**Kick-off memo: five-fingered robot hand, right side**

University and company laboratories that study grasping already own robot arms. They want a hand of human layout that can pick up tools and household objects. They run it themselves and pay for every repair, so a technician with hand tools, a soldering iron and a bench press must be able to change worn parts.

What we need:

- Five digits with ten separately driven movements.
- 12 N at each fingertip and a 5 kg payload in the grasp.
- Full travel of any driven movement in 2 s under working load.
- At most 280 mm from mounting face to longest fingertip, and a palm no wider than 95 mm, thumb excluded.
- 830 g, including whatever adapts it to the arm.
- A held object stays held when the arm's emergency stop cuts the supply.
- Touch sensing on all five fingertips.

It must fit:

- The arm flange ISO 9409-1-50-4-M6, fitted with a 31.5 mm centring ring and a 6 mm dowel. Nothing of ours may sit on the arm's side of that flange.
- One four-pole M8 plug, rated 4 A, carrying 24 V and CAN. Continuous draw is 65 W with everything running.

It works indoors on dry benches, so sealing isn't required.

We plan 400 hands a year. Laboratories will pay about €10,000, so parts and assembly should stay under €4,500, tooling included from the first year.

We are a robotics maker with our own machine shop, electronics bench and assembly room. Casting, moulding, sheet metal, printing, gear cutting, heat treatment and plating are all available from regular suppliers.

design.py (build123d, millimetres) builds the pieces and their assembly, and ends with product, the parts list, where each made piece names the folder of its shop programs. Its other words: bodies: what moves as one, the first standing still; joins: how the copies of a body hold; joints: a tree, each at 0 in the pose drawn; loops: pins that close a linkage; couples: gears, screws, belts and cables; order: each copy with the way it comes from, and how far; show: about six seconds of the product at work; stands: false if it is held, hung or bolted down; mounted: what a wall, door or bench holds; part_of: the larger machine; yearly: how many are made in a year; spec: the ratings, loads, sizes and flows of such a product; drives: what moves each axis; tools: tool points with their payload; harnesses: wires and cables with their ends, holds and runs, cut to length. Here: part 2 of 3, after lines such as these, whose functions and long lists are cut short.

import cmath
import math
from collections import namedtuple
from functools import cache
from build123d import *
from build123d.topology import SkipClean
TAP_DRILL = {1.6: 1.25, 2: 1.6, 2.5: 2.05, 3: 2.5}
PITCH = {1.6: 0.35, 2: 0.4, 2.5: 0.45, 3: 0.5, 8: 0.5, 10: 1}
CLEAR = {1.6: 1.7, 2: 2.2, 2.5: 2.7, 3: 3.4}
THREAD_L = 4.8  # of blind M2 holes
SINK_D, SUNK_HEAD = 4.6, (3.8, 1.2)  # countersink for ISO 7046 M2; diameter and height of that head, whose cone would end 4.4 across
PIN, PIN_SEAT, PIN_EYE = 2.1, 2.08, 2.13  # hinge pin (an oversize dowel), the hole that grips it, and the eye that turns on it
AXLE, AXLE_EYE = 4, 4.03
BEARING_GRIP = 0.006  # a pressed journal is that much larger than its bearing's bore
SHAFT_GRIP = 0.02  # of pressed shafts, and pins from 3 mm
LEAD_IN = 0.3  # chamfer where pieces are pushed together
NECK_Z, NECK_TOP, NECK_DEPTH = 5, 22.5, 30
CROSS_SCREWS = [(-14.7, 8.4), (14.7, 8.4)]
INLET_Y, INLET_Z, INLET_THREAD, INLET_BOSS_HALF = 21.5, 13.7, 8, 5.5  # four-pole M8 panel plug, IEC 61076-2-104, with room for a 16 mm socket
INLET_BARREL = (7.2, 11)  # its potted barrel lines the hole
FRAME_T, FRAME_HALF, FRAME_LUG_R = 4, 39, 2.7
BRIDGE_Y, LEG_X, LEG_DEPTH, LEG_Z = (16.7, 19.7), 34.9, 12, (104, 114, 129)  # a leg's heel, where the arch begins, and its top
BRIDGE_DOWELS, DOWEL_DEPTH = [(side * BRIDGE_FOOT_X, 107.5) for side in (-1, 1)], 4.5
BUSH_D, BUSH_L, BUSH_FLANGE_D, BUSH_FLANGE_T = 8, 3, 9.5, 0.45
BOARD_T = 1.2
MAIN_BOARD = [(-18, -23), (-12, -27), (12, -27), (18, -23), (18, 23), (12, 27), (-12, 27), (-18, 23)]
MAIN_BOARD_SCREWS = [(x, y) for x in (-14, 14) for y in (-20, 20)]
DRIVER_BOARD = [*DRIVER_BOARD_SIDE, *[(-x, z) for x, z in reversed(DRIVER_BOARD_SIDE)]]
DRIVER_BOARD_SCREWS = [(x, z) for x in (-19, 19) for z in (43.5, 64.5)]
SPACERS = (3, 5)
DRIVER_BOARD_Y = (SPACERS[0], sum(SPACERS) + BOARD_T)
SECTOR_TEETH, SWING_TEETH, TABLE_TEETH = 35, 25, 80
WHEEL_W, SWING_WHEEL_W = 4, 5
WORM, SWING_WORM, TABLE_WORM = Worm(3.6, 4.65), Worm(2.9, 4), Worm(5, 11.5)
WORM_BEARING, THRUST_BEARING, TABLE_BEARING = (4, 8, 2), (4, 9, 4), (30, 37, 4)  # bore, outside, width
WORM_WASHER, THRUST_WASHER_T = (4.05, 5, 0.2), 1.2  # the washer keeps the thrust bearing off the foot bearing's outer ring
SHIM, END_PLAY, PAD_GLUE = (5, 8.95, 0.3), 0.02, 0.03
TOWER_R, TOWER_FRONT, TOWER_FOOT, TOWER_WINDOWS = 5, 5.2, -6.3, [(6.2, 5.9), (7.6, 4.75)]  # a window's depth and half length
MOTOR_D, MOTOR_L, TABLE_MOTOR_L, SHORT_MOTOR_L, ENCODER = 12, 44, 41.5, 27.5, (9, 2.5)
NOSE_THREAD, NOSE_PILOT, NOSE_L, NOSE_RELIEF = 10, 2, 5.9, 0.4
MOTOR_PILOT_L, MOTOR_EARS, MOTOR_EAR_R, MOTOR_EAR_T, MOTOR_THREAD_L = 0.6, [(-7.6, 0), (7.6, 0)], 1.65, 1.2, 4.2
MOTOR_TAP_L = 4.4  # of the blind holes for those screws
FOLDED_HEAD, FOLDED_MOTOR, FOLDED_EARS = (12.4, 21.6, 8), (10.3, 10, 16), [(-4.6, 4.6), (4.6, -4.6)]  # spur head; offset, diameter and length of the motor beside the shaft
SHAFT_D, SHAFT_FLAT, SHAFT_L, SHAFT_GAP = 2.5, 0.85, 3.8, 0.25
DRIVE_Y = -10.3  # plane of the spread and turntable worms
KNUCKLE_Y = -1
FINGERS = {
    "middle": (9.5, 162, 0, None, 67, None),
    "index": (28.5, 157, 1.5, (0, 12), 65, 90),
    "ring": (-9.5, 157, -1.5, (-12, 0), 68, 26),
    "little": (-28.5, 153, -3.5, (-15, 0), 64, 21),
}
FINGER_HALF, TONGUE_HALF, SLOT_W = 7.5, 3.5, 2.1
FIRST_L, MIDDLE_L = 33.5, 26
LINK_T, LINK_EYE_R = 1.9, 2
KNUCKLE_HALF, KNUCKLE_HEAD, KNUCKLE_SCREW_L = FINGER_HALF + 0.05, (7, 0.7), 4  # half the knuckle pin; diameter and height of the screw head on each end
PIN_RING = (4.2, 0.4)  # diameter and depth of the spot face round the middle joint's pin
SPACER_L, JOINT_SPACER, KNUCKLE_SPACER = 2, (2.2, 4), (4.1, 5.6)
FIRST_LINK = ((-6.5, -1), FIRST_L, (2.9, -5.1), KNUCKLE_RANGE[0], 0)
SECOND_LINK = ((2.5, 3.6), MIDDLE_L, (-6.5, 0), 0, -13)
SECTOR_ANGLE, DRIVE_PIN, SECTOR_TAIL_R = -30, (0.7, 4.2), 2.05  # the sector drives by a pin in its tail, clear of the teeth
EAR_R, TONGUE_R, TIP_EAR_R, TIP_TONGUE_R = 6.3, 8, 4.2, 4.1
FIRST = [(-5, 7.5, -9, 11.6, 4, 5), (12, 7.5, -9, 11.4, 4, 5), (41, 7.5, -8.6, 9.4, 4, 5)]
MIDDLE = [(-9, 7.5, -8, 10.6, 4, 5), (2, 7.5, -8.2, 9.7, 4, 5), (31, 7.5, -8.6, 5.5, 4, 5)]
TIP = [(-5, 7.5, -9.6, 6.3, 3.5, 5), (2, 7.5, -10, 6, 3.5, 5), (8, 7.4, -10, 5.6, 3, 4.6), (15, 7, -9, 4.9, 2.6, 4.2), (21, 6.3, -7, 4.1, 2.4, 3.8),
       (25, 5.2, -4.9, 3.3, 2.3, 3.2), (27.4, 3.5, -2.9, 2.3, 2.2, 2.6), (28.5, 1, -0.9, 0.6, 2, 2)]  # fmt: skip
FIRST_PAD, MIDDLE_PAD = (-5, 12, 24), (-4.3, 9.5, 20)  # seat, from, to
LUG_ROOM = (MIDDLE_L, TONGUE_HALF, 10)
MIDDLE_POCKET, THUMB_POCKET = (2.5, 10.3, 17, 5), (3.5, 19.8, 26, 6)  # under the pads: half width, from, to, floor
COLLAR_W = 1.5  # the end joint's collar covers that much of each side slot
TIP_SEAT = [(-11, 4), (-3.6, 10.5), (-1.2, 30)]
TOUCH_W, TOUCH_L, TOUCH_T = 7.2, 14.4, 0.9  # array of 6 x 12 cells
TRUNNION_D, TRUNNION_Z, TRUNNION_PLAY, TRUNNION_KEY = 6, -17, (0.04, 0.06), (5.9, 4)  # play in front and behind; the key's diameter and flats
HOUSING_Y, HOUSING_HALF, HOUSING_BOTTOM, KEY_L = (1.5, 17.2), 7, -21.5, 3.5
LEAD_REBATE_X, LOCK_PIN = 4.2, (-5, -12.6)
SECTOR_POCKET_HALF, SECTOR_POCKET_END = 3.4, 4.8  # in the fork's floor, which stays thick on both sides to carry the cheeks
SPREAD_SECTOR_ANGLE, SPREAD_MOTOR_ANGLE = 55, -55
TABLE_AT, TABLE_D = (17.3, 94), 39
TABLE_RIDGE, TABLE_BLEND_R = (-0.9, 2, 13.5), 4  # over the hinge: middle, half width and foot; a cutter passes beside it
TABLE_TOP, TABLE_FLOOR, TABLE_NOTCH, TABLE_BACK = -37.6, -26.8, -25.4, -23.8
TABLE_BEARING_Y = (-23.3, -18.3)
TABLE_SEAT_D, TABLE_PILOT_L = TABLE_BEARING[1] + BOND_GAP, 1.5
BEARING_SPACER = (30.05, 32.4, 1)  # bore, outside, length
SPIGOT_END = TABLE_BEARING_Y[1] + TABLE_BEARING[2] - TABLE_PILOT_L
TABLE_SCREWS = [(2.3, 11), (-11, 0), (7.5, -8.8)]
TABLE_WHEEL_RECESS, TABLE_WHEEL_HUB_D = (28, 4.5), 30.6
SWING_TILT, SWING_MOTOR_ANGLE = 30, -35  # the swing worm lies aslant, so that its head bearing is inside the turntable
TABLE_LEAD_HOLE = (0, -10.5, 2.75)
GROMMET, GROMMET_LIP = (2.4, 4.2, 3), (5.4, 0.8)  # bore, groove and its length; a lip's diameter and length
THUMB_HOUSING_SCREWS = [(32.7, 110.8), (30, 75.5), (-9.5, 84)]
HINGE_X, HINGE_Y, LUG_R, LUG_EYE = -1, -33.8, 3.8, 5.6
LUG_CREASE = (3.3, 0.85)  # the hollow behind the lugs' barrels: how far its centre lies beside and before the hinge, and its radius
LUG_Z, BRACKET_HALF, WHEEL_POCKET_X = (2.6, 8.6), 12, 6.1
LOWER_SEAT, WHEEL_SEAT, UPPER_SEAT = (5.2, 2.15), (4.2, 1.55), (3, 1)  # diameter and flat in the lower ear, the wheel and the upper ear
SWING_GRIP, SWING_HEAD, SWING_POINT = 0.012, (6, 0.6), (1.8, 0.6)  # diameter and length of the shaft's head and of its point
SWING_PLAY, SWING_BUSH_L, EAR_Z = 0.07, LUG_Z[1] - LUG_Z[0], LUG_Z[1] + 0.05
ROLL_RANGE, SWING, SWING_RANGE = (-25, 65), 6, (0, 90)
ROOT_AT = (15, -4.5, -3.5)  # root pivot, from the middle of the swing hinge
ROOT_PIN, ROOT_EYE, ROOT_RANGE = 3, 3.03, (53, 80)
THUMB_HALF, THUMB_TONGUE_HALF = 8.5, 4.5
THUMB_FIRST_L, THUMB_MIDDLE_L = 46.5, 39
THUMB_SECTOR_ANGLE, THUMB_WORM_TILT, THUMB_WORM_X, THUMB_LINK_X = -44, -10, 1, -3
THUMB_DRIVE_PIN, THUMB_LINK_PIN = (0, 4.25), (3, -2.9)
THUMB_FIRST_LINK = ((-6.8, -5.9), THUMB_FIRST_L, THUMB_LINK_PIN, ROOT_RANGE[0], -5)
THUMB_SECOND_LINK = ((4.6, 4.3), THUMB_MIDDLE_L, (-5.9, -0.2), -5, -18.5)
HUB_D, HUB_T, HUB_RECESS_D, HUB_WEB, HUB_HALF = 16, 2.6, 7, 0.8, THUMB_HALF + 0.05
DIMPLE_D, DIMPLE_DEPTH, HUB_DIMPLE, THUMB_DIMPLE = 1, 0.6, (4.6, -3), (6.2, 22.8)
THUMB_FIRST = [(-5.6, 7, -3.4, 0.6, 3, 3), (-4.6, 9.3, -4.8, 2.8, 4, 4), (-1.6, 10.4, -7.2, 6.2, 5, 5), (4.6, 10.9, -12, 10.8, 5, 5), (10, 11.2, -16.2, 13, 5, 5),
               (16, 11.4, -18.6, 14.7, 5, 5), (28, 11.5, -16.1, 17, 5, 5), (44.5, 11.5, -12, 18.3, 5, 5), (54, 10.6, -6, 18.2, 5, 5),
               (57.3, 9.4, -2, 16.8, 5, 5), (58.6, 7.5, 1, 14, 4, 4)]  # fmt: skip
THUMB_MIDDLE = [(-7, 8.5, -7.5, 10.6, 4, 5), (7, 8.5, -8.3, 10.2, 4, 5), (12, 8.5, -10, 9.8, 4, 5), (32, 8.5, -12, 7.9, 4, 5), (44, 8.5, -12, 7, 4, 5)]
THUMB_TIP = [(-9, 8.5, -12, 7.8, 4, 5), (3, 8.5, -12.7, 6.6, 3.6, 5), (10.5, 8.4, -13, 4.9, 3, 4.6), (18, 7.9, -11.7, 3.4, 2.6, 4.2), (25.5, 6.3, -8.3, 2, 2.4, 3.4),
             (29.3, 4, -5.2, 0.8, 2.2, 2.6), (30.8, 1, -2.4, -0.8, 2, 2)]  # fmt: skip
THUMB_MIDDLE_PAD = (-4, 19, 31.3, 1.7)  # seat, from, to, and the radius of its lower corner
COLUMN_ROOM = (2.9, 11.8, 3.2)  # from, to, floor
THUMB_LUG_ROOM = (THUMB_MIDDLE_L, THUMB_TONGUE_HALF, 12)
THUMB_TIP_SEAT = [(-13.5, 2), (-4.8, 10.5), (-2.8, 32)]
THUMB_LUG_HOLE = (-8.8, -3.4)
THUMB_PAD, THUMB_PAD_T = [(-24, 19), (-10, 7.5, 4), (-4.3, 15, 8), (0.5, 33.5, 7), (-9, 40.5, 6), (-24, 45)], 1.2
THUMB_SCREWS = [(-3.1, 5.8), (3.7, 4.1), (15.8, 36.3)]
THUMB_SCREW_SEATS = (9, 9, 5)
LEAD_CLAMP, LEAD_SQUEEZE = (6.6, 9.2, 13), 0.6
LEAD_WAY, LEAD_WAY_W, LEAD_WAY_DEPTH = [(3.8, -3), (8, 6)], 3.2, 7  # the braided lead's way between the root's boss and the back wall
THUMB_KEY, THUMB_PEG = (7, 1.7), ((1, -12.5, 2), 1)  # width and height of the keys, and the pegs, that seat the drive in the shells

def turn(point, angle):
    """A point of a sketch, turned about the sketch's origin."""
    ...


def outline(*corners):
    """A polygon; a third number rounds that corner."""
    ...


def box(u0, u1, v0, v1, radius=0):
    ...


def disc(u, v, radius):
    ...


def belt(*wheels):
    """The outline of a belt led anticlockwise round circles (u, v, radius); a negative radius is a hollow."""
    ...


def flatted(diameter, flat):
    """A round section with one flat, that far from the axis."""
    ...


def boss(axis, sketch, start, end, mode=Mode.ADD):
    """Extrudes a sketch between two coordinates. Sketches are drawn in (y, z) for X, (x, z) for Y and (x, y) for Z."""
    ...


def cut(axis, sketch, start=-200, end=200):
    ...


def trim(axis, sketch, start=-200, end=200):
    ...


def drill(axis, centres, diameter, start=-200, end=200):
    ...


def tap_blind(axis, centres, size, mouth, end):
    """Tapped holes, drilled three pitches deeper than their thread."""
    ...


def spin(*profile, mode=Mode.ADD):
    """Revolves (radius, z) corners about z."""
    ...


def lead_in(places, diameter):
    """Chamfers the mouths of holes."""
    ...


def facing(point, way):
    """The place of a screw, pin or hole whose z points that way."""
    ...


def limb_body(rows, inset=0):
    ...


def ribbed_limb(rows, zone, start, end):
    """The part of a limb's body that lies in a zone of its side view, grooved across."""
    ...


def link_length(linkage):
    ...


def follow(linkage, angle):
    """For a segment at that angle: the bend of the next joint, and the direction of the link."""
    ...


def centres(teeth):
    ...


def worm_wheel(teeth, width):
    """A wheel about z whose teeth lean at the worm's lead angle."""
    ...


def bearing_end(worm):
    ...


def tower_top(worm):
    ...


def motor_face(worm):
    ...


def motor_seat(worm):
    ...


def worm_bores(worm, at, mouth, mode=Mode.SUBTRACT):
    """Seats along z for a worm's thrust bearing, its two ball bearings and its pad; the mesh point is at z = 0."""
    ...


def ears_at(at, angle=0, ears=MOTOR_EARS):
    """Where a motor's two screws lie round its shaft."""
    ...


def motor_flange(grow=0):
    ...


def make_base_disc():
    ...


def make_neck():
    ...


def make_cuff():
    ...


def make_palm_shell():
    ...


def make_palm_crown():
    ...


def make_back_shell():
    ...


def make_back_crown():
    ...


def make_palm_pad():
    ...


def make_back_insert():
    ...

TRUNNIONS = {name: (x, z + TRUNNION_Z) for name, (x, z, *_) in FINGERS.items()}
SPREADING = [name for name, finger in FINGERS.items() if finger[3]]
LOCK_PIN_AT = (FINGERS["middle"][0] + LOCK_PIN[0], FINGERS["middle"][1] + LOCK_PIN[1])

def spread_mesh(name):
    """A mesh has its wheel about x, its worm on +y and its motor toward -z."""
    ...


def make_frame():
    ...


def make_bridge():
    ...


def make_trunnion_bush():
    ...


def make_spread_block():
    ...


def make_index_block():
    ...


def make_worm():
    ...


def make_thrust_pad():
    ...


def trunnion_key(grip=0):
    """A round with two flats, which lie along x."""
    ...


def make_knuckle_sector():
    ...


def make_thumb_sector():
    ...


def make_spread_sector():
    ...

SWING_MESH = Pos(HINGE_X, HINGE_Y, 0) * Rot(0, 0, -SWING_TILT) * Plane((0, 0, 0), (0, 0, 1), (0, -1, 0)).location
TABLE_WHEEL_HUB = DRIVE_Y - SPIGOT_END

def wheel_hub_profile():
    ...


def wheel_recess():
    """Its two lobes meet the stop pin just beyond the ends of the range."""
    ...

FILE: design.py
def wheel_window():
    """The swing motor goes in aslant through here, with its ears."""
    slope, stretch = math.tan(math.radians(SWING_TILT)), 1 / math.cos(math.radians(SWING_TILT))
    faces = SPIGOT_END, DRIVE_Y + WHEEL_W / 2 - TABLE_WHEEL_RECESS[1]
    near, far = (HINGE_X - centres(SWING_TEETH) * stretch + (y - HINGE_Y) * slope for y in faces)
    with BuildSketch() as window:
        for (z, aside), radius in zip([(0, 0), *ears_at((0, 0), SWING_MOTOR_ANGLE)], (MOTOR_D / 2, MOTOR_EAR_R, MOTOR_EAR_R)):
            longer = radius * (stretch - 1)
            add(belt((near - aside * stretch - longer, z, radius + 0.3), (far - aside * stretch + longer, z, radius + 0.3)))
    return window.sketch


def make_turntable_wheel():
    """Its pilot is centred in the rear bearing, and its shoulder holds both inner rings and their spacers on the turntable."""
    with BuildPart() as wheel:
        add(worm_wheel(TABLE_TEETH, WHEEL_W))
        spin((0, TABLE_WHEEL_HUB), *wheel_hub_profile(), (0, WHEEL_W / 2))
        cut("Z", wheel_recess(), -WHEEL_W / 2, TABLE_WHEEL_RECESS[1] - WHEEL_W / 2)
        cut("Z", wheel_window())
        drill("Z", [TABLE_LEAD_HOLE[:2]], GROMMET[1])
        drill("Z", TABLE_SCREWS, CLEAR[2])
    return wheel.part


# ---- Fingers ----
def worm_tower(x, window):
    """The column round a bending worm, with a window of that half width toward its sector."""
    back = centres(SECTOR_TEETH) + TOWER_R
    boss("Z", outline((x - TOWER_R, TOWER_FRONT), (x + TOWER_R, TOWER_FRONT), (x + TOWER_R, back, 4.9), (x - TOWER_R, back, 4.9)), TOWER_FOOT, tower_top(WORM))
    for depth, half in TOWER_WINDOWS:
        cut("Y", box(-window, window, -half, half, 1.7), 0, depth)


def make_finger_housing():
    front, back = HOUSING_Y
    axis, cheek, sector_y = centres(SECTOR_TEETH), TONGUE_HALF + SLOT_W, DRIVE_Y - KNUCKLE_Y
    with BuildPart() as housing:
        boss("Z", outline((-HOUSING_HALF, front), (HOUSING_HALF, front), (HOUSING_HALF, back, 2.5), (-HOUSING_HALF, back, 2.5)), HOUSING_BOTTOM, TOWER_FOOT)
        boss("X", belt((0, 0, 4.6), (*FIRST_LINK[0], 2.4), (-6, -8, 2), (4.6, -10, 0)), -FINGER_HALF, FINGER_HALF)
        cut("X", box(-20, 20, TOWER_FOOT, 20), -cheek, cheek)
        cut("Z", box(-SECTOR_POCKET_HALF, SECTOR_POCKET_HALF, -20, SECTOR_POCKET_END, 2.4), -8, 0)
        worm_tower(0, 3.7)  # its wall keeps the touch lead off the worm
        for play, start, end in zip(TRUNNION_PLAY, HOUSING_Y, (sector_y + WHEEL_W / 2, back + BUSH_L + 0.3)):
            boss("Y", disc(0, TRUNNION_Z, (TRUNNION_D - play) / 2), start, end)
        boss("Y", Pos(0, TRUNNION_Z) * Rot(0, 0, -SPREAD_SECTOR_ANGLE) * trunnion_key(SHAFT_GRIP), sector_y + WHEEL_W / 2 - KEY_L, 0)
        ends = housing.faces().sort_by(Axis.Y)
        chamfer(ends[0].edges() + ends[-1].edges(), LEAD_IN)
        worm_bores(WORM, (0, axis), HOUSING_BOTTOM)
        drill("Z", [(0, axis)], NOSE_THREAD, HOUSING_BOTTOM, motor_face(WORM) - 0.5)
        drill("Z", [(0, axis)], MOTOR_D + 0.3, HOUSING_BOTTOM, motor_face(WORM) - NOSE_L)
        cut("X", outline((1.2, -25), (4.6, -25), (4.6, TOWER_FOOT), (TOWER_FRONT, TOWER_FOOT), (TOWER_FRONT, -2.3), (1.2, -5.2, 1.7)), LEAD_REBATE_X, 10)  # the touch lead is laid in from the side
        drill("X", [(0, 0)], AXLE - SHAFT_GRIP)
        lead_in([facing((FINGER_HALF, 0, 0), (1, 0, 0))], AXLE)
        drill("X", [FIRST_LINK[0]], PIN_SEAT)
        drill("Y", [LOCK_PIN], PIN_EYE, front, front + 3)  # a pin in here keeps the middle finger from spreading
    return housing.part


def make_knuckle_pin():
    radius = AXLE / 2
    with BuildPart() as pin:
        spin((0, -KNUCKLE_HALF), (radius - LEAD_IN, -KNUCKLE_HALF), (radius, LEAD_IN - KNUCKLE_HALF), (radius, KNUCKLE_HALF), (0, KNUCKLE_HALF))
        for side in (-1, 1):
            tap_blind("Z", [(0, 0)], 2, side * KNUCKLE_HALF, side * (KNUCKLE_HALF - THREAD_L))
    return pin.part


def palm_side_of(a, b):
    """All that lies on the palm's side of the line through two (y, z) points: what a slitting saw takes."""
    a, b = Vector(a), Vector(b)
    way = (b - a).normalized() * 80
    aside = way.rotate(Axis.Z, 90)
    return outline(*[(p.X, p.Y) for p in (a - way, a + way, a + way + aside, a - way + aside)])


def side_slot(tongue, side):
    return sorted((side * tongue, side * (tongue + SLOT_W)))


# Sawn slots for sectors, links and the touch lead: x from and to, and two points of the floor
LINK_SLOT, SECTOR_SLOT = (-SLOT_W / 2, SLOT_W / 2), (-WHEEL_W / 2 - 0.05, WHEEL_W / 2 + 0.05)
FIRST_SLOTS = [(LINK_SLOT, (6, 10), (8.3, 33)), (side_slot(TONGUE_HALF, 1), (8.3, 10), (8.3, 33)), (SECTOR_SLOT, (5, 6.5), (-5, 6.5))]
MIDDLE_SLOTS = [(LINK_SLOT, (9, 0), (-6, 3.2)), *[(side_slot(TONGUE_HALF, side), (8, 0), (2.3, MIDDLE_L)) for side in (-1, 1)]]
TIP_SLOTS = [(side_slot(TONGUE_HALF, -1), (4, 0), (-10, 5)), (side_slot(TONGUE_HALF, 1), (4.3, 1), (-2.5, 17))]
THUMB_MIDDLE_SLOTS = [((-3.1, -1), (5, 2.4), (-5, 2.4)), ([THUMB_WORM_X + x for x in SECTOR_SLOT], (5, 6.5), (-5, 6.5)), *[(side_slot(THUMB_TONGUE_HALF, side), (8, 12), (5, THUMB_MIDDLE_L)) for side in (-1, 1)]]
THUMB_TIP_SLOTS = [(side_slot(THUMB_TONGUE_HALF, -1), (4, 0), (-10, 4)), (side_slot(THUMB_TONGUE_HALF, 1), (4.3, 1), (-3.8, 17))]


def saw(slots):
    for (x0, x1), a, b in slots:
        cut("X", palm_side_of(a, b), x0, x1)


def make_first_segment():
    fork, seat = TONGUE_HALF + SLOT_W, FIRST_PAD[0]
    side = outline((-3.6, 0), (3.6, 0), (3.6, 10, 2), (13, 11.4), (13, FIRST_L - 0.5), (seat, FIRST_L - 0.5), (seat, 10.2), (-1.6, 7.5, 2), (-1.6, 4, 2))
    side += disc(0, 0, 3.6) + (disc(0, FIRST_L, EAR_R) & box(seat, 20, 0, 50))
    cheek_room = outline((-12, -9), (14, -9), (14, 9), (-2, 9), (-12, 12))
    with BuildPart() as segment:
        add(limb_body(FIRST))
        trim("X", side)
        cut("X", cheek_room, -10, 0.05 - fork)
        cut("X", cheek_room, TONGUE_HALF, 10)
        cut("Y", box(-fork, fork, FIRST_L - TONGUE_R - 0.5, 50, 2.5), -20, TONGUE_R + 0.3)
        saw(FIRST_SLOTS)
        drill("X", [(0, 0)], AXLE_EYE)
        drill("X", [DRIVE_PIN, (0, FIRST_L)], PIN_SEAT)
        for way in (-1, 1):
            drill("X", [(0, FIRST_L)], PIN_RING[0], way * (FINGER_HALF - PIN_RING[1]), way * 10)
        drill("X", [(SECOND_LINK[0][0], FIRST_L + SECOND_LINK[0][1])], PIN_SEAT, -10, 0)
    return segment.part


def tip_hinge(length, tongue, reach):
    """Shapes the far end of a middle segment: a tongue between the tip's ears, and room for the tip's lug."""
    ear_room = disc(0, length, TIP_EAR_R + 0.2) + outline((0, length - TIP_EAR_R - 0.2), (0, 60), (-10, 60), (-10, length - 8)) + box(-20, 20, length, 60)
    ear_room += outline((0, length), (TIP_EAR_R - 0.3, length - 1.4), (TIP_EAR_R + 0.9, length))  # clears the cutter's radius at the foot of the ears
    for side in (-1, 1):
        cut("X", ear_room, side * (tongue + COLLAR_W), side * 10)
    cut("Y", box(-tongue - SLOT_W, tongue + SLOT_W, length - reach, 60, 1.7), -20, -1.9)
    drill("X", [(0, length)], PIN_EYE)


def pad_pocket(half, start, end, floor):
    cut("Y", box(-half, half, start, end, 1.7), -20, floor)


def make_middle_segment():
    seat = MIDDLE_PAD[0]
    body = outline((12, 0.3), (12, MIDDLE_L), (seat, MIDDLE_L), (seat, 0.3))
    side = body + ((disc(0, 0, TONGUE_R) + disc(0, MIDDLE_L, TIP_TONGUE_R)) & box(seat, 20, -20, 50))
    ear_room = disc(0, 0, EAR_R + 0.2) + box(-20, 0, -20, EAR_R + 0.2) + box(-20, 20, -20, 0.3)
    with BuildPart() as segment:
        add(limb_body(MIDDLE))
        trim("X", side)
        for way in (-1, 1):
            cut("X", ear_room, way * TONGUE_HALF, way * 10)
        tip_hinge(MIDDLE_L, TONGUE_HALF, 8)
        pad_pocket(*MIDDLE_POCKET)
        saw(MIDDLE_SLOTS)
        drill("X", [(0, 0)], PIN_EYE)
        drill("X", [FIRST_LINK[2]], PIN_SEAT)
    return segment.part


def tip_pad_zone(seat):
    return outline(seat[0], (*seat[1], 2), seat[2], (-20, seat[2][1]), (-20, seat[0][1]))


def tip_segment(rows, seat, tongue, lug, slots, pins, lean):
    fork = tongue + SLOT_W
    ears = outline((0, 0), turn((10, 0), 4 - lean), (10, 40), (-15, 40), (-15, 7), (-3.8, 1.5)) + (disc(0, 0, TIP_EAR_R) & box(-3.8, 9, -9, 9))
    with BuildPart() as tip:
        add(limb_body(rows))
        trim("X", ears + lug)
        for side in (-1, 1):
            cut("X", box(-20, 20, -20, 20) - ears, side * tongue, side * 10)
        cut("X", tip_pad_zone(seat))
        cut("Z", box(-fork, fork, -3.9, TIP_TONGUE_R + 0.35, 1.25), -20, TIP_TONGUE_R + 0.3)
        saw(slots)
        drill("X", [(0, 0), *pins], PIN_SEAT)
    return tip.part


def make_fingertip():
    pin = SECOND_LINK[2]
    return tip_segment(TIP, TIP_SEAT, TONGUE_HALF, belt((*pin, LINK_EYE_R), (-6, 6, 3)), TIP_SLOTS, [pin], SECOND_LINK[4])


def block_pad(rows, seat, start, end, *corner):
    return ribbed_limb(rows, outline((-20, start), (seat, start, *corner), (seat, end), (-20, end)), start + 1.5, end - 1)


def make_first_pad():
    return block_pad(FIRST, *FIRST_PAD)


def lug_room(length, tongue, reach):
    """Where a tip's lug and its link swing."""
    with BuildPart() as room:
        boss("X", disc(0, length, reach), -tongue - SLOT_W, tongue + SLOT_W)
    return room.part


def middle_pad(rows, pad_sizes, room):
    with BuildPart() as pad:
        add(block_pad(rows, *pad_sizes))
        add(lug_room(*room), mode=Mode.SUBTRACT)
    return pad.part


def make_middle_pad():
    return middle_pad(MIDDLE, MIDDLE_PAD, LUG_ROOM)


def touch_place(seat):
    """The touch array lies on the long face of a tip's seat, its own z toward the tip."""
    (y0, z0), (y1, z1) = seat[1:]
    return Pos(0, y0, z0) * Rot(-math.degrees(math.atan2(y1 - y0, z1 - z0)), 0, 0) * Pos(0, 0, 1)


def tip_pad(rows, seat):
    with BuildPart() as pad:
        add(ribbed_limb(rows, tip_pad_zone(seat), seat[0][1] + 4, rows[-1][0] - 3))
        add(touch_place(seat) * make_touch_array(), mode=Mode.SUBTRACT)
    return pad.part


def make_tip_pad():
    return tip_pad(TIP, TIP_SEAT)


def link(linkage, knee, bow, knee_r=1.3):
    """A flat link along x, bowed aside at its knee to pass a hinge pin."""
    length = link_length(linkage)
    with BuildPart() as bar:
        shank = belt((0, 0, 1.3), (knee, bow, knee_r)) + belt((knee, bow, knee_r), (length, 0, 1.3))
        boss("Z", shank + disc(0, 0, LINK_EYE_R) + disc(length, 0, LINK_EYE_R), 0, LINK_T)
        drill("Z", [(0, 0), (length, 0)], PIN_EYE)
    return bar.part


def make_first_link():
    return link(FIRST_LINK, 16, -1, 1.9)


def make_second_link():
    return link(SECOND_LINK, 5, -1.6)


# ---- Thumb ----
def make_thumb_housing():
    """Built about the turntable's axis."""
    front, back, worm_x = TABLE_BEARING_Y[0], -FRAME_T, -centres(TABLE_TEETH)
    seat, top = motor_seat(TABLE_WORM), tower_top(TABLE_WORM)
    screws = [(x - TABLE_AT[0], z - TABLE_AT[1]) for x, z in THUMB_HOUSING_SCREWS]
    with BuildPart() as housing:
        boss("Y", disc(0, 0, 20.5), front, back)
        boss("Y", outline((worm_x - 9.5, seat), (worm_x + 11, seat), (-12, top), (worm_x - 5.2, top, 2), (worm_x - 5.2, -6, 3), (worm_x - 9.5, -12)), DRIVE_Y - 5.5, back)
        for x, z in screws:
            boss("Y", belt((x, z, 2.8), (0.8 * x, 0.8 * z, 4.5)), back - 8, back)
        drill("Y", [(0, 0)], TABLE_BEARING[1] - 2)
        drill("Y", [(0, 0)], TABLE_SEAT_D, front, front + TABLE_BEARING[2])
        drill("Y", [(0, 0)], TABLE_SEAT_D, TABLE_BEARING_Y[1], back)
        drill("Y", [(0, 0)], TABLE_BEARING[1] + 0.2, TABLE_BEARING_Y[1] + TABLE_BEARING[2], back)  # leads the rear bearing in
        worm_bores(TABLE_WORM, (worm_x, DRIVE_Y), seat)
        tap_blind("Z", ears_at((worm_x, DRIVE_Y)), 1.6, seat, seat + MOTOR_TAP_L)
        tap_blind("Y", screws, 2, back, back - THREAD_L)
    return housing.part


def turntable_profile():
    rim, spigot = TABLE_D / 2, (TABLE_BEARING[0] + BEARING_GRIP) / 2
    head = [(0, TABLE_TOP), (rim, TABLE_TOP, 5), (rim, TABLE_BACK), (spigot + 1, TABLE_BACK), (spigot + 1, TABLE_BEARING_Y[0])]
    return [*head, (spigot, TABLE_BEARING_Y[0]), (spigot, SPIGOT_END - 0.3), (spigot - 0.3, SPIGOT_END), (0, SPIGOT_END)]


def swing_drive_room():
    """The seats of the swing worm, and the pocket and screw holes of its motor."""
    at, seat = (0, centres(SWING_TEETH)), motor_seat(SWING_WORM)
    with BuildPart() as room:
        worm_bores(SWING_WORM, at, seat, Mode.ADD)
        boss("Z", Pos(*at) * Rot(0, 0, SWING_MOTOR_ANGLE) * motor_flange(0.2), seat - 15, seat)
        for ear in ears_at(at, SWING_MOTOR_ANGLE):
            boss("Z", disc(*ear, 0.8), seat, seat + MOTOR_TAP_L)
            boss("Z", disc(*ear, TAP_DRILL[1.6] / 2), seat, seat + MOTOR_TAP_L + 3 * PITCH[1.6])
    return SWING_MESH * room.part


def turntable_body():
    ear_x = HINGE_X - LUG_R - 1.5
    with BuildPart() as table:
        revolve(outline(*turntable_profile()), Axis.Y)
        aside, hollow = LUG_CREASE
        barrel = [(HINGE_X + LUG_R, TABLE_FLOOR, 0), (HINGE_X, HINGE_Y, -LUG_R), (HINGE_X - aside, HINGE_Y - aside, hollow)]
        cut("Z", belt((ear_x, -42, 0), (30, -42, 0), (30, TABLE_FLOOR, 0), *barrel))
        for side in (-1, 1):
            cut("Y", box(ear_x, 30, side * LUG_Z[1], side * 30, 1.7), -50, TABLE_FLOOR)  # round corner behind each ear
            cut("Z", box(-13, 0, -40, -31) - box(-30, ear_x, TABLE_TOP, -20, TABLE_BLEND_R), side * LUG_Z[1], side * 30)
        middle, half, foot = TABLE_RIDGE
        boss("Z", outline((middle - half, TABLE_FLOOR), (middle, TABLE_FLOOR - half, 1.5), (middle + half, TABLE_FLOOR)), foot, TABLE_D / 2 - 1)
        cut("X", outline((TABLE_TOP, 8.6), (TABLE_FLOOR, 21), (-50, 21), (-50, 8.6)))  # facet that clears the bent thumb
        cut("Y", box(HINGE_X - WHEEL_POCKET_X, 30, -LUG_Z[0], LUG_Z[0]), -50, TABLE_FLOOR)  # slot for the swing wheel; its end stays square over the worm's pad
        cut("Y", box(ear_x, 4, -17, -LUG_Z[1], 1.7), -50, TABLE_NOTCH)  # notch for the thumb's leads
        cut("Y", disc(*TABLE_LEAD_HOLE), TABLE_BACK - 2, 0)
        tap_blind("Y", TABLE_SCREWS, 2, SPIGOT_END, SPIGOT_END - THREAD_L)
    return table.part


def make_turntable():
    with BuildPart() as table:
        add(turntable_body())
        add(swing_drive_room(), mode=Mode.SUBTRACT)
        drill("Z", [(HINGE_X, HINGE_Y)], LUG_EYE)
    return table.part


# Each step of the swing shaft, from its point down: diameter, flat, top, lower end of the flat, and foot
SWING_STEPS = [
    (*UPPER_SEAT, BRACKET_HALF, EAR_Z, SWING_WHEEL_W / 2),
    (*WHEEL_SEAT, SWING_WHEEL_W / 2, -LUG_Z[0], -EAR_Z - 0.1),
    (*LOWER_SEAT, -EAR_Z - 0.1, -BRACKET_HALF - SWING_HEAD[1], -BRACKET_HALF),
]


def swing_shaft_profile(stock=0):
    (head, head_l), (point_d, point_l) = SWING_HEAD, SWING_POINT
    steps = [((diameter + SWING_GRIP) / 2 + stock, z) for diameter, _, top, _, foot in SWING_STEPS for z in (top, foot)]
    return [(point_d / 2, BRACKET_HALF + point_l), *steps, (head / 2, -BRACKET_HALF), (head / 2, -BRACKET_HALF - head_l)]


def make_swing_shaft(stock=0):
    """Flats key it to both ears and to the wheel; in the two bushes it is round."""
    with BuildPart() as shaft:
        profile = swing_shaft_profile(stock)
        spin((0, profile[0][1]), *profile, (0, profile[-1][1]))
        for _, flat, _, flat_end, _ in SWING_STEPS:
            cut("Z", box(flat + SWING_GRIP / 2 + stock, 5, -5, 5), flat_end)
    return shaft.part


def swing_bush_profile():
    seat = (LUG_EYE + SHAFT_GRIP) / 2
    return [(seat - 0.15, SWING_BUSH_L), (seat, SWING_BUSH_L - LEAD_IN), (seat, 0)]


def swing_bush(journal):
    bore = (journal + SWING_PLAY) / 2
    with BuildPart() as bush:
        spin((bore, SWING_BUSH_L), *swing_bush_profile(), (bore, 0))
    return bush.part


def make_lower_swing_bush():
    return swing_bush(WHEEL_SEAT[0])


def make_upper_swing_bush():
    return swing_bush(UPPER_SEAT[0])


ROOT_FRAME = Plane(origin=ROOT_AT, x_dir=(0, -1, 0), z_dir=(1, 0, 0)).location

BRACKET_ANCHOR = (ROOT_AT[0] + THUMB_FIRST_LINK[0][1], ROOT_AT[2] - THUMB_FIRST_LINK[0][0])
BRACKET_SLOT = ((ROOT_AT[1] - THUMB_LINK_X - SLOT_W + 0.1, ROOT_AT[1] - THUMB_LINK_X + 0.1), 6.8)


def make_swing_bracket():
    x, y, z = ROOT_AT
    with BuildPart() as bracket:
        boss("Z", belt((0, 0, LUG_R), (7.6, -LUG_R, 0), (7.6, 1, 0)) + outline((LUG_R + 0.3, 0), (LUG_R + 0.3, y - THUMB_TONGUE_HALF, 1.5), (7.6, y - THUMB_TONGUE_HALF), (7.6, 0)), -BRACKET_HALF, BRACKET_HALF)
        trim("Y", outline((-5, -13), (4, -13), (9, -7), (9, 8), (4, 13), (-5, 13)))
        cut("Y", box(-10, LUG_R + 0.3, -EAR_Z, EAR_Z))
        cut("X", box(-5.4, 10, -2.8, 2.8, 1.7), -10, WHEEL_POCKET_X)  # clears the swing wheel
        arm = belt((x, z, 3), (12.9, 2, -1.7), (*BRACKET_ANCHOR, 2.1), (6.5, 8, 0), (6.5, -6.5, 0))
        boss("Y", arm, y - THUMB_TONGUE_HALF, y + THUMB_TONGUE_HALF)
        cut("Y", box(BRACKET_SLOT[1], 30, -20, 20), *BRACKET_SLOT[0])
        cut("Z", flatted(*UPPER_SEAT), EAR_Z, BRACKET_HALF)
        cut("Z", flatted(*LOWER_SEAT), -EAR_Z, -BRACKET_HALF)
        lead_in([facing((0, 0, -BRACKET_HALF), (0, 0, -1))], LOWER_SEAT[0])
        drill("Y", [(x, z)], ROOT_PIN - SHAFT_GRIP)
        drill("Y", [BRACKET_ANCHOR], PIN_SEAT)
    return bracket.part


def thumb_keys(grow=0):
    """The outline and the height of a cheek's key and of its peg."""
    (width, key_h), ((y, z, radius), peg_h), axis = THUMB_KEY, THUMB_PEG, centres(SECTOR_TEETH)
    key = box(axis - width / 2 - grow, axis + width / 2 + grow, motor_seat(WORM) - grow, TOWER_FOOT + grow, 1.3 + grow)
    return [(key, key_h), (disc(y, z, radius + grow), peg_h)]


THUMB_ANCHOR = turn(THUMB_SECOND_LINK[0], -THUMB_WORM_TILT)


def make_thumb_gearbox():
    """Built about the hub, along its worm."""
    axis, seat, fork, sill = centres(SECTOR_TEETH), motor_seat(WORM), THUMB_TONGUE_HALF + SLOT_W, -TOWER_WINDOWS[1][1]
    with BuildPart() as gearbox:
        boss("X", belt((0, 0, 7), (*THUMB_PEG[0][:2], 3), (6, seat, 0), (*THUMB_ANCHOR, 2)), -THUMB_HALF, THUMB_HALF)
        cut("X", box(-20, 20, -30, 20), -fork, fork)
        cut("X", outline((6.5, -2), (10, 8), (3.5, 8)), 0, THUMB_HALF)  # only the rear cheek anchors a link
        boss("X", outline((4.6, seat), (axis + 5.7, seat), (axis + 5.7, TOWER_FOOT), (axis + TOWER_R, sill), (4.6, sill)), -THUMB_HALF, THUMB_HALF)
        cut("Y", box(-fork, fork, TOWER_FOOT, 20, 1.7) + box(-fork, -0.2, seat + 0.9, 0, 1.7), 0, TOWER_FRONT)  # the first link passes low down
        for key, height in thumb_keys():
            for side in (-1, 1):
                boss("X", key, side * THUMB_HALF, side * (THUMB_HALF + height))
        worm_tower(THUMB_WORM_X, fork)
        worm_bores(WORM, (THUMB_WORM_X, axis), seat)
        tap_blind("Z", ears_at((THUMB_WORM_X, axis)), 1.6, seat, seat + MOTOR_TAP_L)
        drill("X", [(0, 0)], AXLE - SHAFT_GRIP)
        drill("X", [THUMB_ANCHOR], PIN_SEAT, -10, -fork)
    return gearbox.part


def thumb_mouth():
    """The hollow of the first thumb segment, open toward the bracket and toward the hub."""
    return outline((-22, 14.5), (-13.5, 14.5), (-12.3, 28, 6), (-8.8, 42.2), (-20, 42.2), (-20, 62), (9, 62), (9, 44, 2), (15, 42.5, 2), (13.9, 34), (13.2, 28), (9, 5, 4), (6.5, 0), (9, -8), (-22, -8))


def thumb_shell(side):
    hub = Pos(0, THUMB_FIRST_L) * Rot(0, 0, THUMB_WORM_TILT)
    notch = belt((0, THUMB_FIRST_L, HUB_D / 2 + 0.6), (11.5, 60, 0), (-20, 60, 0), (-20, 44, 0), (-9, 44.5, 0))
    with BuildPart() as pad_seat:
        boss("X", outline(*THUMB_PAD), -20, 20)
        add(limb_body(THUMB_FIRST, THUMB_PAD_T), mode=Mode.SUBTRACT)
    with BuildPart() as shell:
        add(limb_body(THUMB_FIRST))
        add(pad_seat.part, mode=Mode.SUBTRACT)
        trim("X", box(-30, 30, -10, 70) - notch, side * 0.02, side * 20)
        cut("X", thumb_mouth(), -THUMB_HALF, THUMB_HALF)
        cut("X", hub * box(0, 15.3, -9, 9.3, 1.7), -6.5, 6.5)  # the horn covers the worm
        for key, height in thumb_keys(0.03):
            cut("X", hub * key, 0, side * (THUMB_HALF + height + 0.1))
        axis, seat = centres(SECTOR_TEETH), motor_seat(WORM)
        cut("X", hub * box(0, axis + MOTOR_D / 2 + 0.25, seat - SHORT_MOTOR_L + 1.5, seat + 1.3, 1.3), 0, side * THUMB_HALF)  # room for the motor
        cut("X", hub * box(-4, axis + 4, -33, -16.5, 4), 0, side * (THUMB_HALF + 0.8))  # and for its leads
        if side > 0:
            cut("X", hub * box(axis - 1.9, axis + 1.9, seat - 4, seat + 2, 1.3), 0, THUMB_HALF + THUMB_KEY[1] + 0.1)  # and its ear
            boss("X", disc(*LEAD_CLAMP[1:], 2.4), THUMB_HALF - LEAD_SQUEEZE, THUMB_HALF + 0.8)  # clamps the leads against motor and back wall
        for at in THUMB_SCREWS[:2]:
            boss("X", disc(*at, 1.6), side * 0.02, side * THUMB_HALF)
        boss("X", belt((0, 0, 3), (*THUMB_SCREWS[1], 1.7), (*THUMB_SCREWS[0], 1.7)), side * (THUMB_TONGUE_HALF + 0.05), side * THUMB_HALF)
        if side > 0:
            cut("X", belt(*[(*end, LEAD_WAY_W / 2) for end in LEAD_WAY]), 0, LEAD_WAY_DEPTH)
            y, z = THUMB_SCREWS[2]
            cut("X", belt((y - 0.5, z, 1.8), (y + 5, z, 1.8)), THUMB_SCREW_SEATS[2], 20)
        else:
            cut("X", outline((-10.8, 3), (-13.2, 10.8), (-20, 16.3), (-20, 3)))  # passes the turntable's lug
        drill("X", [(0, 0)], ROOT_EYE, 0, side * 9)
        for at, head in zip(THUMB_SCREWS, THUMB_SCREW_SEATS):
            if side > 0:
                drill("X", [at], CLEAR[1.6])
                drill("X", [at], 3.3, head, 20)
            else:
                tap_blind("X", [at], 1.6, 0, -3.6)
    return shell.part


def make_thumb_front_shell():
    return thumb_shell(1)


def make_thumb_rear_shell():
    return thumb_shell(-1)


def thumb_pad_face():
    return ribbed_limb(THUMB_FIRST, outline(*THUMB_PAD), 12, 39)


def make_thumb_root_pad():
    with BuildPart() as pad:
        add(thumb_pad_face())
        add(limb_body(THUMB_FIRST, THUMB_PAD_T), mode=Mode.SUBTRACT)
        cut("X", thumb_mouth(), -THUMB_HALF, THUMB_HALF)
    return pad.part


def make_hub_shaft():
    with BuildPart() as shaft:
        radius = AXLE / 2
        spin((1.25, -HUB_HALF), (radius, -HUB_HALF), (radius, HUB_HALF - LEAD_IN), (radius - LEAD_IN, HUB_HALF), (1.25, HUB_HALF))
    return shaft.part


def make_hub_cap():
    with BuildPart() as cap:
        hole, recess = CLEAR[2.5] / 2, HUB_RECESS_D / 2
        spin((hole, 0), (HUB_D / 2, 0), (HUB_D / 2, HUB_T, 1.2), (recess, HUB_T), (recess, HUB_WEB), (hole, HUB_WEB))
        drill("Z", [HUB_DIMPLE], DIMPLE_D, HUB_T - DIMPLE_DEPTH, HUB_T)
    return cap.part


def make_thumb_middle():
    seat, start, _, corner = THUMB_MIDDLE_PAD
    fork = THUMB_TONGUE_HALF + SLOT_W
    side = outline((-6, 0), (3.2, 0), (7, 3), (8.4, 3), (10, 12.6), (13, 12.6), (13, THUMB_MIDDLE_L), (seat, THUMB_MIDDLE_L), (seat, start, corner), (-14, start), (-14, 8))
    side += disc(0, 0, 6.3) + disc(0, THUMB_MIDDLE_L, TIP_TONGUE_R)
    ear_room = disc(0, 0, HUB_D / 2 + 0.6) + outline((0, 0), (0, HUB_D / 2 + 0.6), (-20, 10), (-20, 0))
    with BuildPart() as segment:
        add(limb_body(THUMB_MIDDLE))
        trim("X", side)
        for way in (-1, 1):
            cut("X", ear_room, way * THUMB_TONGUE_HALF, way * 10)
        cut("Y", box(-fork, fork, *COLUMN_ROOM[:2], 1.7), COLUMN_ROOM[2], 20)  # room for the worm's column
        tip_hinge(THUMB_MIDDLE_L, THUMB_TONGUE_HALF, 12)
        pad_pocket(*THUMB_POCKET)
        saw(THUMB_MIDDLE_SLOTS)
        drill("X", [(0, 0)], AXLE_EYE)
        drill("X", [THUMB_DRIVE_PIN, THUMB_LINK_PIN], PIN_SEAT)
        drill("X", [THUMB_DIMPLE], DIMPLE_D, THUMB_HALF - 2 * DIMPLE_DEPTH, 10)
    return segment.part


def make_thumb_tip():
    pin = THUMB_SECOND_LINK[2]
    lug = belt((*pin, LINK_EYE_R), (-7.5, 5, 3.5), (*THUMB_LUG_HOLE, 1.8))
    return tip_segment(THUMB_TIP, THUMB_TIP_SEAT, THUMB_TONGUE_HALF, lug, THUMB_TIP_SLOTS, [pin, THUMB_LUG_HOLE], THUMB_SECOND_LINK[4])


def make_thumb_middle_pad():
    return middle_pad(THUMB_MIDDLE, THUMB_MIDDLE_PAD, THUMB_LUG_ROOM)


def make_thumb_tip_pad():
    return tip_pad(THUMB_TIP, THUMB_TIP_SEAT)


def make_thumb_first_link():
    return link(THUMB_FIRST_LINK, 12, 1, 1.9)


def make_thumb_second_link():
    return link(THUMB_SECOND_LINK, 20, -1)


# ---- Boards ----
def make_main_board():
    with BuildPart() as board:
        boss("Z", outline(*MAIN_BOARD), 0, BOARD_T)
        drill("Z", MAIN_BOARD_SCREWS, CLEAR[2])
    return board.part


def make_driver_board():
    with BuildPart() as board:
        boss("Z", outline(*DRIVER_BOARD), 0, BOARD_T)
        drill("Z", DRIVER_BOARD_SCREWS, CLEAR[2])
    return board.part


# ---- Bought parts ----
def motor_case(start, length):
    """Gearhead, coreless motor and encoder in line; the face round the shaft is at z = 0."""
    boss("Z", disc(0, 0, MOTOR_D / 2), ENCODER[1] - length, start)
    boss("Z", disc(0, 0, ENCODER[0] / 2), -length, start)


def motor_pilot(length):
    boss("Z", disc(0, 0, THRUST_BEARING[1] / 2 - 0.01), -length, 0)
    drill("Z", [(0, 0)], SHAFT_D + 0.06, -4, 0)


def make_finger_motor():
    with BuildPart() as motor:
        motor_case(-NOSE_L, MOTOR_L)
        boss("Z", disc(0, 0, NOSE_THREAD / 2), NOSE_RELIEF - NOSE_L, -NOSE_PILOT)
        motor_pilot(NOSE_L)
    return motor.part


def make_flanged_motor(length):
    with BuildPart() as motor:
        motor_case(-MOTOR_PILOT_L, length)
        boss("Z", motor_flange(), -MOTOR_PILOT_L - MOTOR_EAR_T, -MOTOR_PILOT_L)
        drill("Z", MOTOR_EARS, CLEAR[1.6])
        motor_pilot(MOTOR_PILOT_L)
    return motor.part


def make_folded_motor():
    (width, length, depth), (offset, diameter, can) = FOLDED_HEAD, FOLDED_MOTOR
    with BuildPart() as motor:
        half = width / 2
        boss("Z", outline((-half, -half, 1), (half, -half, 1), (half, length - half, 5), (-half, length - half, 5)), -MOTOR_PILOT_L - depth, -MOTOR_PILOT_L)
        boss("Z", disc(0, offset, diameter / 2), -MOTOR_PILOT_L, can - MOTOR_PILOT_L)
        boss("Z", disc(0, offset, ENCODER[0] / 2), 0, can + ENCODER[1] - MOTOR_PILOT_L)
        drill("Z", FOLDED_EARS, CLEAR[1.6])
        motor_pilot(MOTOR_PILOT_L)
    return motor.part


def make_motor_shaft():
    with BuildPart() as shaft:
        boss("Z", disc(0, 0, SHAFT_D / 2), -3.95, 0)
        boss("Z", flatted(SHAFT_D - 0.02, SHAFT_FLAT - 0.01), 0, SHAFT_L)
    return shaft.part


def make_ring(bore, outside, length):
    with BuildPart() as ring:
        spin((bore / 2, 0), (outside / 2, 0), (outside / 2, length), (bore / 2, length))
    return ring.part


def ball_race(face, parting, width):
    """One ring of a deep-groove bearing."""
    with BuildPart() as ring:
        spin((face, 0), (parting, 0), (parting, width / 4), (parting + width / 8, width / 2), (parting, 3 * width / 4), (parting, width), (face, width))
    return ring.part


def make_inner_ring(bore, outside, width):
    return ball_race(bore / 2, (bore + outside) / 4 - 0.03, width)


def make_outer_ring(bore, outside, width):
    return ball_race(outside / 2, (bore + outside) / 4, width)


def make_thrust_race():
    """The washer of a thrust bearing that turns, with its balls and their cage."""
    bore, outside, height = THRUST_BEARING
    return make_ring(bore, outside - 0.2, height - THRUST_WASHER_T - 0.03)


def make_thrust_seat():
    return make_ring(THRUST_BEARING[0] + 0.2, THRUST_BEARING[1], THRUST_WASHER_T)


def make_joint_spacer():
    """Keeps a tongue centred, and gives the touch lead its bend."""
    return make_ring(*JOINT_SPACER, SPACER_L)


def make_knuckle_spacer():
    return make_ring(*KNUCKLE_SPACER, SPACER_L)


def make_bearing_spacer():
    return make_ring(*BEARING_SPACER)


def make_grommet():
    (bore, groove, length), (lip, thick) = GROMMET, GROMMET_LIP
    with BuildPart() as grommet:
        spin((bore / 2, -thick), (lip / 2, -thick, 0.5), (lip / 2, 0), (groove / 2, 0), (groove / 2, length), (lip / 2, length), (lip / 2, length + thick, 0.5), (bore / 2, length + thick))
    return grommet.part


def make_touch_array():
    with BuildPart() as array:
        half = TOUCH_W / 2
        boss("Y", outline((-half, 0), (5.8, 0), (5.8, 3), (half, 3), (half, TOUCH_L, 3), (-half, TOUCH_L, 3)), -TOUCH_T, 0)
    return array.part


def make_pin(diameter, length):
    with BuildPart() as pin:
        Cylinder(diameter / 2, length, align=(Align.CENTER, Align.CENTER, Align.MIN))
        chamfer(pin.edges().filter_by(GeomType.CIRCLE), diameter / 10)
    return pin.part


def cross_recess(top, span):
    for axis in "XY":
        cut(axis, outline((-span / 2, top), (-0.3, top - span / 2), (0.3, top - span / 2), (span / 2, top)), -span / 9, span / 9)


def make_cap_screw(size, length):
    head, key = {1.6: (3, 1.5), 2: (3.8, 1.5), 3: (5.5, 2.5)}[size]
    with BuildPart() as screw:
        spin((0, -length), (size / 2, -length), (size / 2, 0), (head / 2, 0), (head / 2, size, size / 10), (0, size))
        cut("Z", outline(*[turn((key / math.sqrt(3), 0), angle) for angle in range(0, 360, 60)]), 0.45 * size, size)
    return screw.part


def make_pan_screw(size, length):
    head, height = {2.5: (5, 2.1), 3: (5.6, 2.4)}[size]
    with BuildPart() as screw:
        spin((0, -length), (size / 2, -length), (size / 2, 0), (head / 2, 0), (head / 2, height, height / 2), (0, height))
        cross_recess(height, size)
    return screw.part


def make_wafer_screw():
    head, height = KNUCKLE_HEAD
    with BuildPart() as screw:
        spin((0, -KNUCKLE_SCREW_L), (1, -KNUCKLE_SCREW_L), (1, 0), (head / 2, 0), (head / 2, height, 0.5), (0, height))
        cross_recess(height, 2)
    return screw.part


def make_sunk_screw(length):
    """ISO 7046 M2; it seats 0.1 under the mouth of its countersink."""
    rim, neck = SUNK_HEAD[0] / 2, 1 - SINK_D / 2
    top = neck + SUNK_HEAD[1]
    with BuildPart() as screw:
        spin((0, top - length), (1, top - length), (1, neck), (rim, rim - SINK_D / 2), (rim, top), (0, top))
        cross_recess(top, 2)
    return screw.part


def make_inlet():
    with BuildPart() as inlet:
        boss("Z", disc(0, 0, INLET_THREAD / 2), -4.5, 10)
        boss("Z", disc(0, 0, INLET_BARREL[0] / 2), -INLET_BARREL[1], 0)
        boss("Z", outline(*[turn((5.2, 0), angle) for angle in range(0, 360, 60)]), 0, 3)
        drill("Z", [(0, 0)], 6, 4, 10)
        for angle in (0, 70, 180, 250):
            boss("Z", disc(*turn((1.7, 0), angle), 0.5), 4, 9)
    return inlet.part


# ---- The pose ----
Digit = namedtuple("Digit", "base first middle tip first_link second_link bends")
Drive = namedtuple("Drive", "mesh teeth angle worm motor on clock", defaults=[0])
ACROSS = Plane.YZ.location  # lays a piece's z along the hinge axes


def across(frame, x, at=(0, 0), angle=0):
    return frame * Pos(x, *at) * ACROSS * Rot(0, 0, angle)


def digit(base, bend, first_link, second_link, link_x, tongue):
    middle_bend, first_way = follow(first_link, bend)
    tip_bend, second_way = follow(second_link, middle_bend)
    first = base * Rot(bend, 0, 0)
    middle = first * Pos(0, 0, first_link[1]) * Rot(middle_bend, 0, 0)
    tip = middle * Pos(0, 0, second_link[1]) * Rot(tip_bend, 0, 0)
    links = across(base, link_x, first_link[0], first_way), across(first * Pos(0, 0, first_link[1]), 0.1 - tongue - SLOT_W, second_link[0], second_way)
    return Digit(base, first, middle, tip, *links, (bend, middle_bend, tip_bend))


HAND = {name: digit(Pos(x, KNUCKLE_Y, z + TRUNNION_Z) * Rot(0, lean, 0) * Pos(0, 0, -TRUNNION_Z), bend, FIRST_LINK, SECOND_LINK, -LINK_T / 2, TONGUE_HALF)
        for name, (x, z, lean, _, bend, _) in FINGERS.items()}  # fmt: skip
FOUR = list(HAND.values())
TABLE = Pos(TABLE_AT[0], 0, TABLE_AT[1])
HINGE = TABLE * Pos(HINGE_X, HINGE_Y, 0)
BRACKET = HINGE * Rot(0, 0, -SWING)
THUMB = digit(BRACKET * ROOT_FRAME, ROOT_RANGE[0], THUMB_FIRST_LINK, THUMB_SECOND_LINK, THUMB_LINK_X, THUMB_TONGUE_HALF)
GEARBOX = THUMB.first * Pos(0, 0, THUMB_FIRST_L) * Rot(THUMB_WORM_TILT, 0, 0)


def spread_drive(name, motor, clock):
    return Drive(spread_mesh(name), SECTOR_TEETH, FINGERS[name][5] - FINGERS[name][2] - SPREAD_SECTOR_ANGLE, WORM, motor, "palm", clock)


def carrier(name):
    return f"{name} housing" if name in SPREADING else "palm"


DRIVES = {
    **{f"{name} knuckle": Drive(f.base, SECTOR_TEETH, f.bends[0] + SECTOR_ANGLE, WORM, "Gear motor", carrier(name)) for name, f in HAND.items()},
    # The thumb's three bends are one axis; its worm sits at the hub, and the first link carries the bend back to the root
    "thumb middle joint": Drive(GEARBOX * Pos(THUMB_WORM_X, 0, 0), SECTOR_TEETH, THUMB.bends[1] + THUMB_SECTOR_ANGLE - THUMB_WORM_TILT, WORM, "Short gear motor", "thumb first"),
    "thumb turntable": Drive(TABLE * Pos(0, DRIVE_Y, 0) * Rot(0, 0, 90), TABLE_TEETH, 0, TABLE_WORM, "Turntable motor", "palm", 90),
    "index spread": spread_drive("index", "Folded gear motor", 0),
    **{f"{name} spread": spread_drive(name, "Short gear motor", SPREAD_MOTOR_ANGLE) for name in SPREADING[1:]},
    # The swing wheel's first tooth points away from its worm, which matters as its teeth are odd in number
    "thumb swing": Drive(TABLE * SWING_MESH, SWING_TEETH, 180 + SWING_TILT - SWING, SWING_WORM, "Short gear motor", "turntable", SWING_MOTOR_ANGLE),
}


def on_worm(drive, z=0):
    """A place on a drive's worm, whose thread is turned into the teeth of its wheel."""
    return drive.mesh * Pos(0, centres(drive.teeth), z) * Rot(0, 0, -90 - drive.teeth * drive.angle)


def nose(drive):
    """The place of a drive's motor."""
    return drive.mesh * Pos(0, centres(drive.teeth), motor_face(drive.worm)) * Rot(0, 0, drive.clock)


def worm_foot(drive):
    return on_worm(drive, motor_face(drive.worm))


def motor_screws(drive):
    ears, grip = (FOLDED_EARS, FOLDED_HEAD[2]) if drive.motor == "Folded gear motor" else (MOTOR_EARS, MOTOR_EAR_T)
    return [nose(drive) * facing((*ear, -MOTOR_PILOT_L - grip), (0, 0, -1)) for ear in ears]


def wheel_place(drive):
    return across(drive.mesh, 0, angle=drive.angle)


def drives_with(part):
    return [drive for drive in DRIVES.values() if part in (drive.worm, drive.motor)]


FLANGED = [name for name, drive in DRIVES.items() if drive.motor in ("Short gear motor", "Turntable motor")]
WORM_BEARINGS = [on_worm(drive, z) for drive in DRIVES.values() for z in (-bearing_end(drive.worm), drive.worm.shoulder)]
TABLE_BEARINGS = [TABLE * facing((0, y, 0), (0, 1, 0)) for y in TABLE_BEARING_Y]
SWING_BUSHES = [HINGE * facing((0, 0, -way * LUG_Z[1]), (0, 0, way)) for way in (1, -1)]
BUSHES = [facing((x, y, z), (0, way, 0)) for y, way in ((0, -1), (BRIDGE_Y[0], 1)) for x, z in TRUNNIONS.values()]
HINGE_PINS = [at for f in FOUR for at in (across(f.base, -7, FIRST_LINK[0]), across(f.middle, -7), across(f.tip, -7))]
SHORT_PINS = [at for f in FOUR for at in (across(f.first, -4.5, DRIVE_PIN), across(f.tip, -5.5, SECOND_LINK[2]))]
SHORT_PINS += [across(THUMB.tip, -6.5, THUMB_SECOND_LINK[2]), across(THUMB.tip, -3.6, THUMB_LUG_HOLE)]
SHORT_PINS += [facing((LOCK_PIN_AT[0], -FRAME_T - 1, LOCK_PIN_AT[1]), (0, 1, 0)), *[facing((x, -FRAME_T, z), (0, 1, 0)) for x, z in BRIDGE_DOWELS]]
STUB_PINS = [f.second_link * Pos(0, 0, -2.05) for f in (*FOUR, THUMB)]
JOINT_SPACERS = [at for f in FOUR for at in (across(f.middle, TONGUE_HALF), across(f.tip, TONGUE_HALF), across(f.tip, -TONGUE_HALF - SPACER_L))]
JOINT_SPACERS += [across(THUMB.tip, x) for x in (THUMB_TONGUE_HALF, -THUMB_TONGUE_HALF - SPACER_L)]
KNUCKLE_SPACERS = [*[across(f.first, TONGUE_HALF) for f in FOUR], across(THUMB.middle, THUMB_TONGUE_HALF)]
TOUCH_ARRAYS = [*[f.tip * touch_place(TIP_SEAT) for f in FOUR], THUMB.tip * touch_place(THUMB_TIP_SEAT)]
HUB_CAPS = [across(GEARBOX, HUB_HALF), across(GEARBOX, -HUB_HALF) * Rot(0, 180, 0)]
GROMMET_PLACE = TABLE * facing((TABLE_LEAD_HOLE[0], SPIGOT_END, TABLE_LEAD_HOLE[1]), (0, 1, 0))
DRIVER_BOARDS = [Plane((0, y, 0), (-1, 0, 0), (0, 1, 0)).location for y in DRIVER_BOARD_Y]
NECK_SCREWS = [facing((x, side * NECK_DEPTH / 2, z), (0, side, 0)) for (x, z), side in zip(CROSS_SCREWS, (-1, 1))]


def from_behind(points, y):
    return [facing((x, y, z), (0, 1, 0)) for x, z in points]


if __name__ == "__main__":
    housing, first, middle, tip = make_finger_housing(), make_first_segment(), make_middle_segment(), make_fingertip()
    pads = make_first_pad(), make_middle_pad(), make_tip_pad()
    first_link, second_link = make_first_link(), make_second_link()
    worm, thrust_pad, sector, spread_sector, block = make_worm(), make_thrust_pad(), make_knuckle_sector(), make_spread_sector(), make_spread_block()
    motor, short_motor, shaft = make_finger_motor(), make_flanged_motor(SHORT_MOTOR_L), make_motor_shaft()
    thrust_race, thrust_seat, shim, washer = make_thrust_race(), make_thrust_seat(), make_ring(*SHIM), make_ring(*WORM_WASHER)
    inner, outer = ({size: make(*size) for size in (WORM_BEARING, TABLE_BEARING)} for make in (make_inner_ring, make_outer_ring))
    bush, joint_spacer, knuckle_spacer, hub_cap = make_trunnion_bush(), make_joint_spacer(), make_knuckle_spacer(), make_hub_cap()
    pin, knuckle_pin, knuckle_screw = {length: make_pin(PIN, length) for length in (4, 6, 8, 9, 14, 16)}, make_knuckle_pin(), make_wafer_screw()
    sunk = {length: make_sunk_screw(length) for length in (5, 6, 8)}
    cap = {size: make_cap_screw(*size) for size in ((1.6, 5), (1.6, 8), (1.6, 12), (2, 5), (2, 6), (2, 8), (2, 14), (2, 16), (3, 16))}
    neck_screw, hub_screw, touch_array, driver_board = make_pan_screw(3, 10), make_pan_screw(2.5, 5), make_touch_array(), make_driver_board()
    spacers, bearing_spacer = [make_ring(2.2, 4, length) for length in SPACERS], make_bearing_spacer()
    assembly = Compound(
        children=[
            make_base_disc(),  # Base disc-1
            make_neck(),  # Neck-1
            make_cuff(),  # Cuff-1
            make_palm_shell(),  # Palm shell-1
            make_palm_crown(),  # Palm crown-1
            make_back_shell(),  # Back shell-1
            make_back_crown(),  # Back crown-1
            make_palm_pad(),  # Palm pad-1
            make_back_insert(),  # Back insert-1
            make_frame(),  # Frame-1
            make_bridge(),  # Bridge-1
            *[at * bush for at in BUSHES],  # Trunnion bush
            spread_mesh("index") * make_index_block(),  # Index block-1
            *[spread_mesh(name) * block for name in SPREADING[1:]],  # Spread block
            *[wheel_place(DRIVES[f"{name} spread"]) * spread_sector for name in SPREADING],  # Spread sector
            *[f.base * housing for f in FOUR],  # Finger housing
            *[f.first * first for f in FOUR],  # First segment
            *[f.middle * middle for f in FOUR],  # Middle segment
            *[f.tip * tip for f in FOUR],  # Fingertip
            *[f.first * pads[0] for f in FOUR],  # First pad
            *[f.middle * pads[1] for f in FOUR],  # Middle pad
            *[f.tip * pads[2] for f in FOUR],  # Tip pad
            *[f.first_link * first_link for f in FOUR],  # First link
            *[f.second_link * second_link for f in FOUR],  # Second link
            *[wheel_place(drive) * sector for drive in drives_with("Gear motor")],  # Knuckle sector
            wheel_place(DRIVES["thumb middle joint"]) * make_thumb_sector(),  # Thumb sector-1
            *[on_worm(drive) * worm for drive in drives_with(WORM)],  # Worm
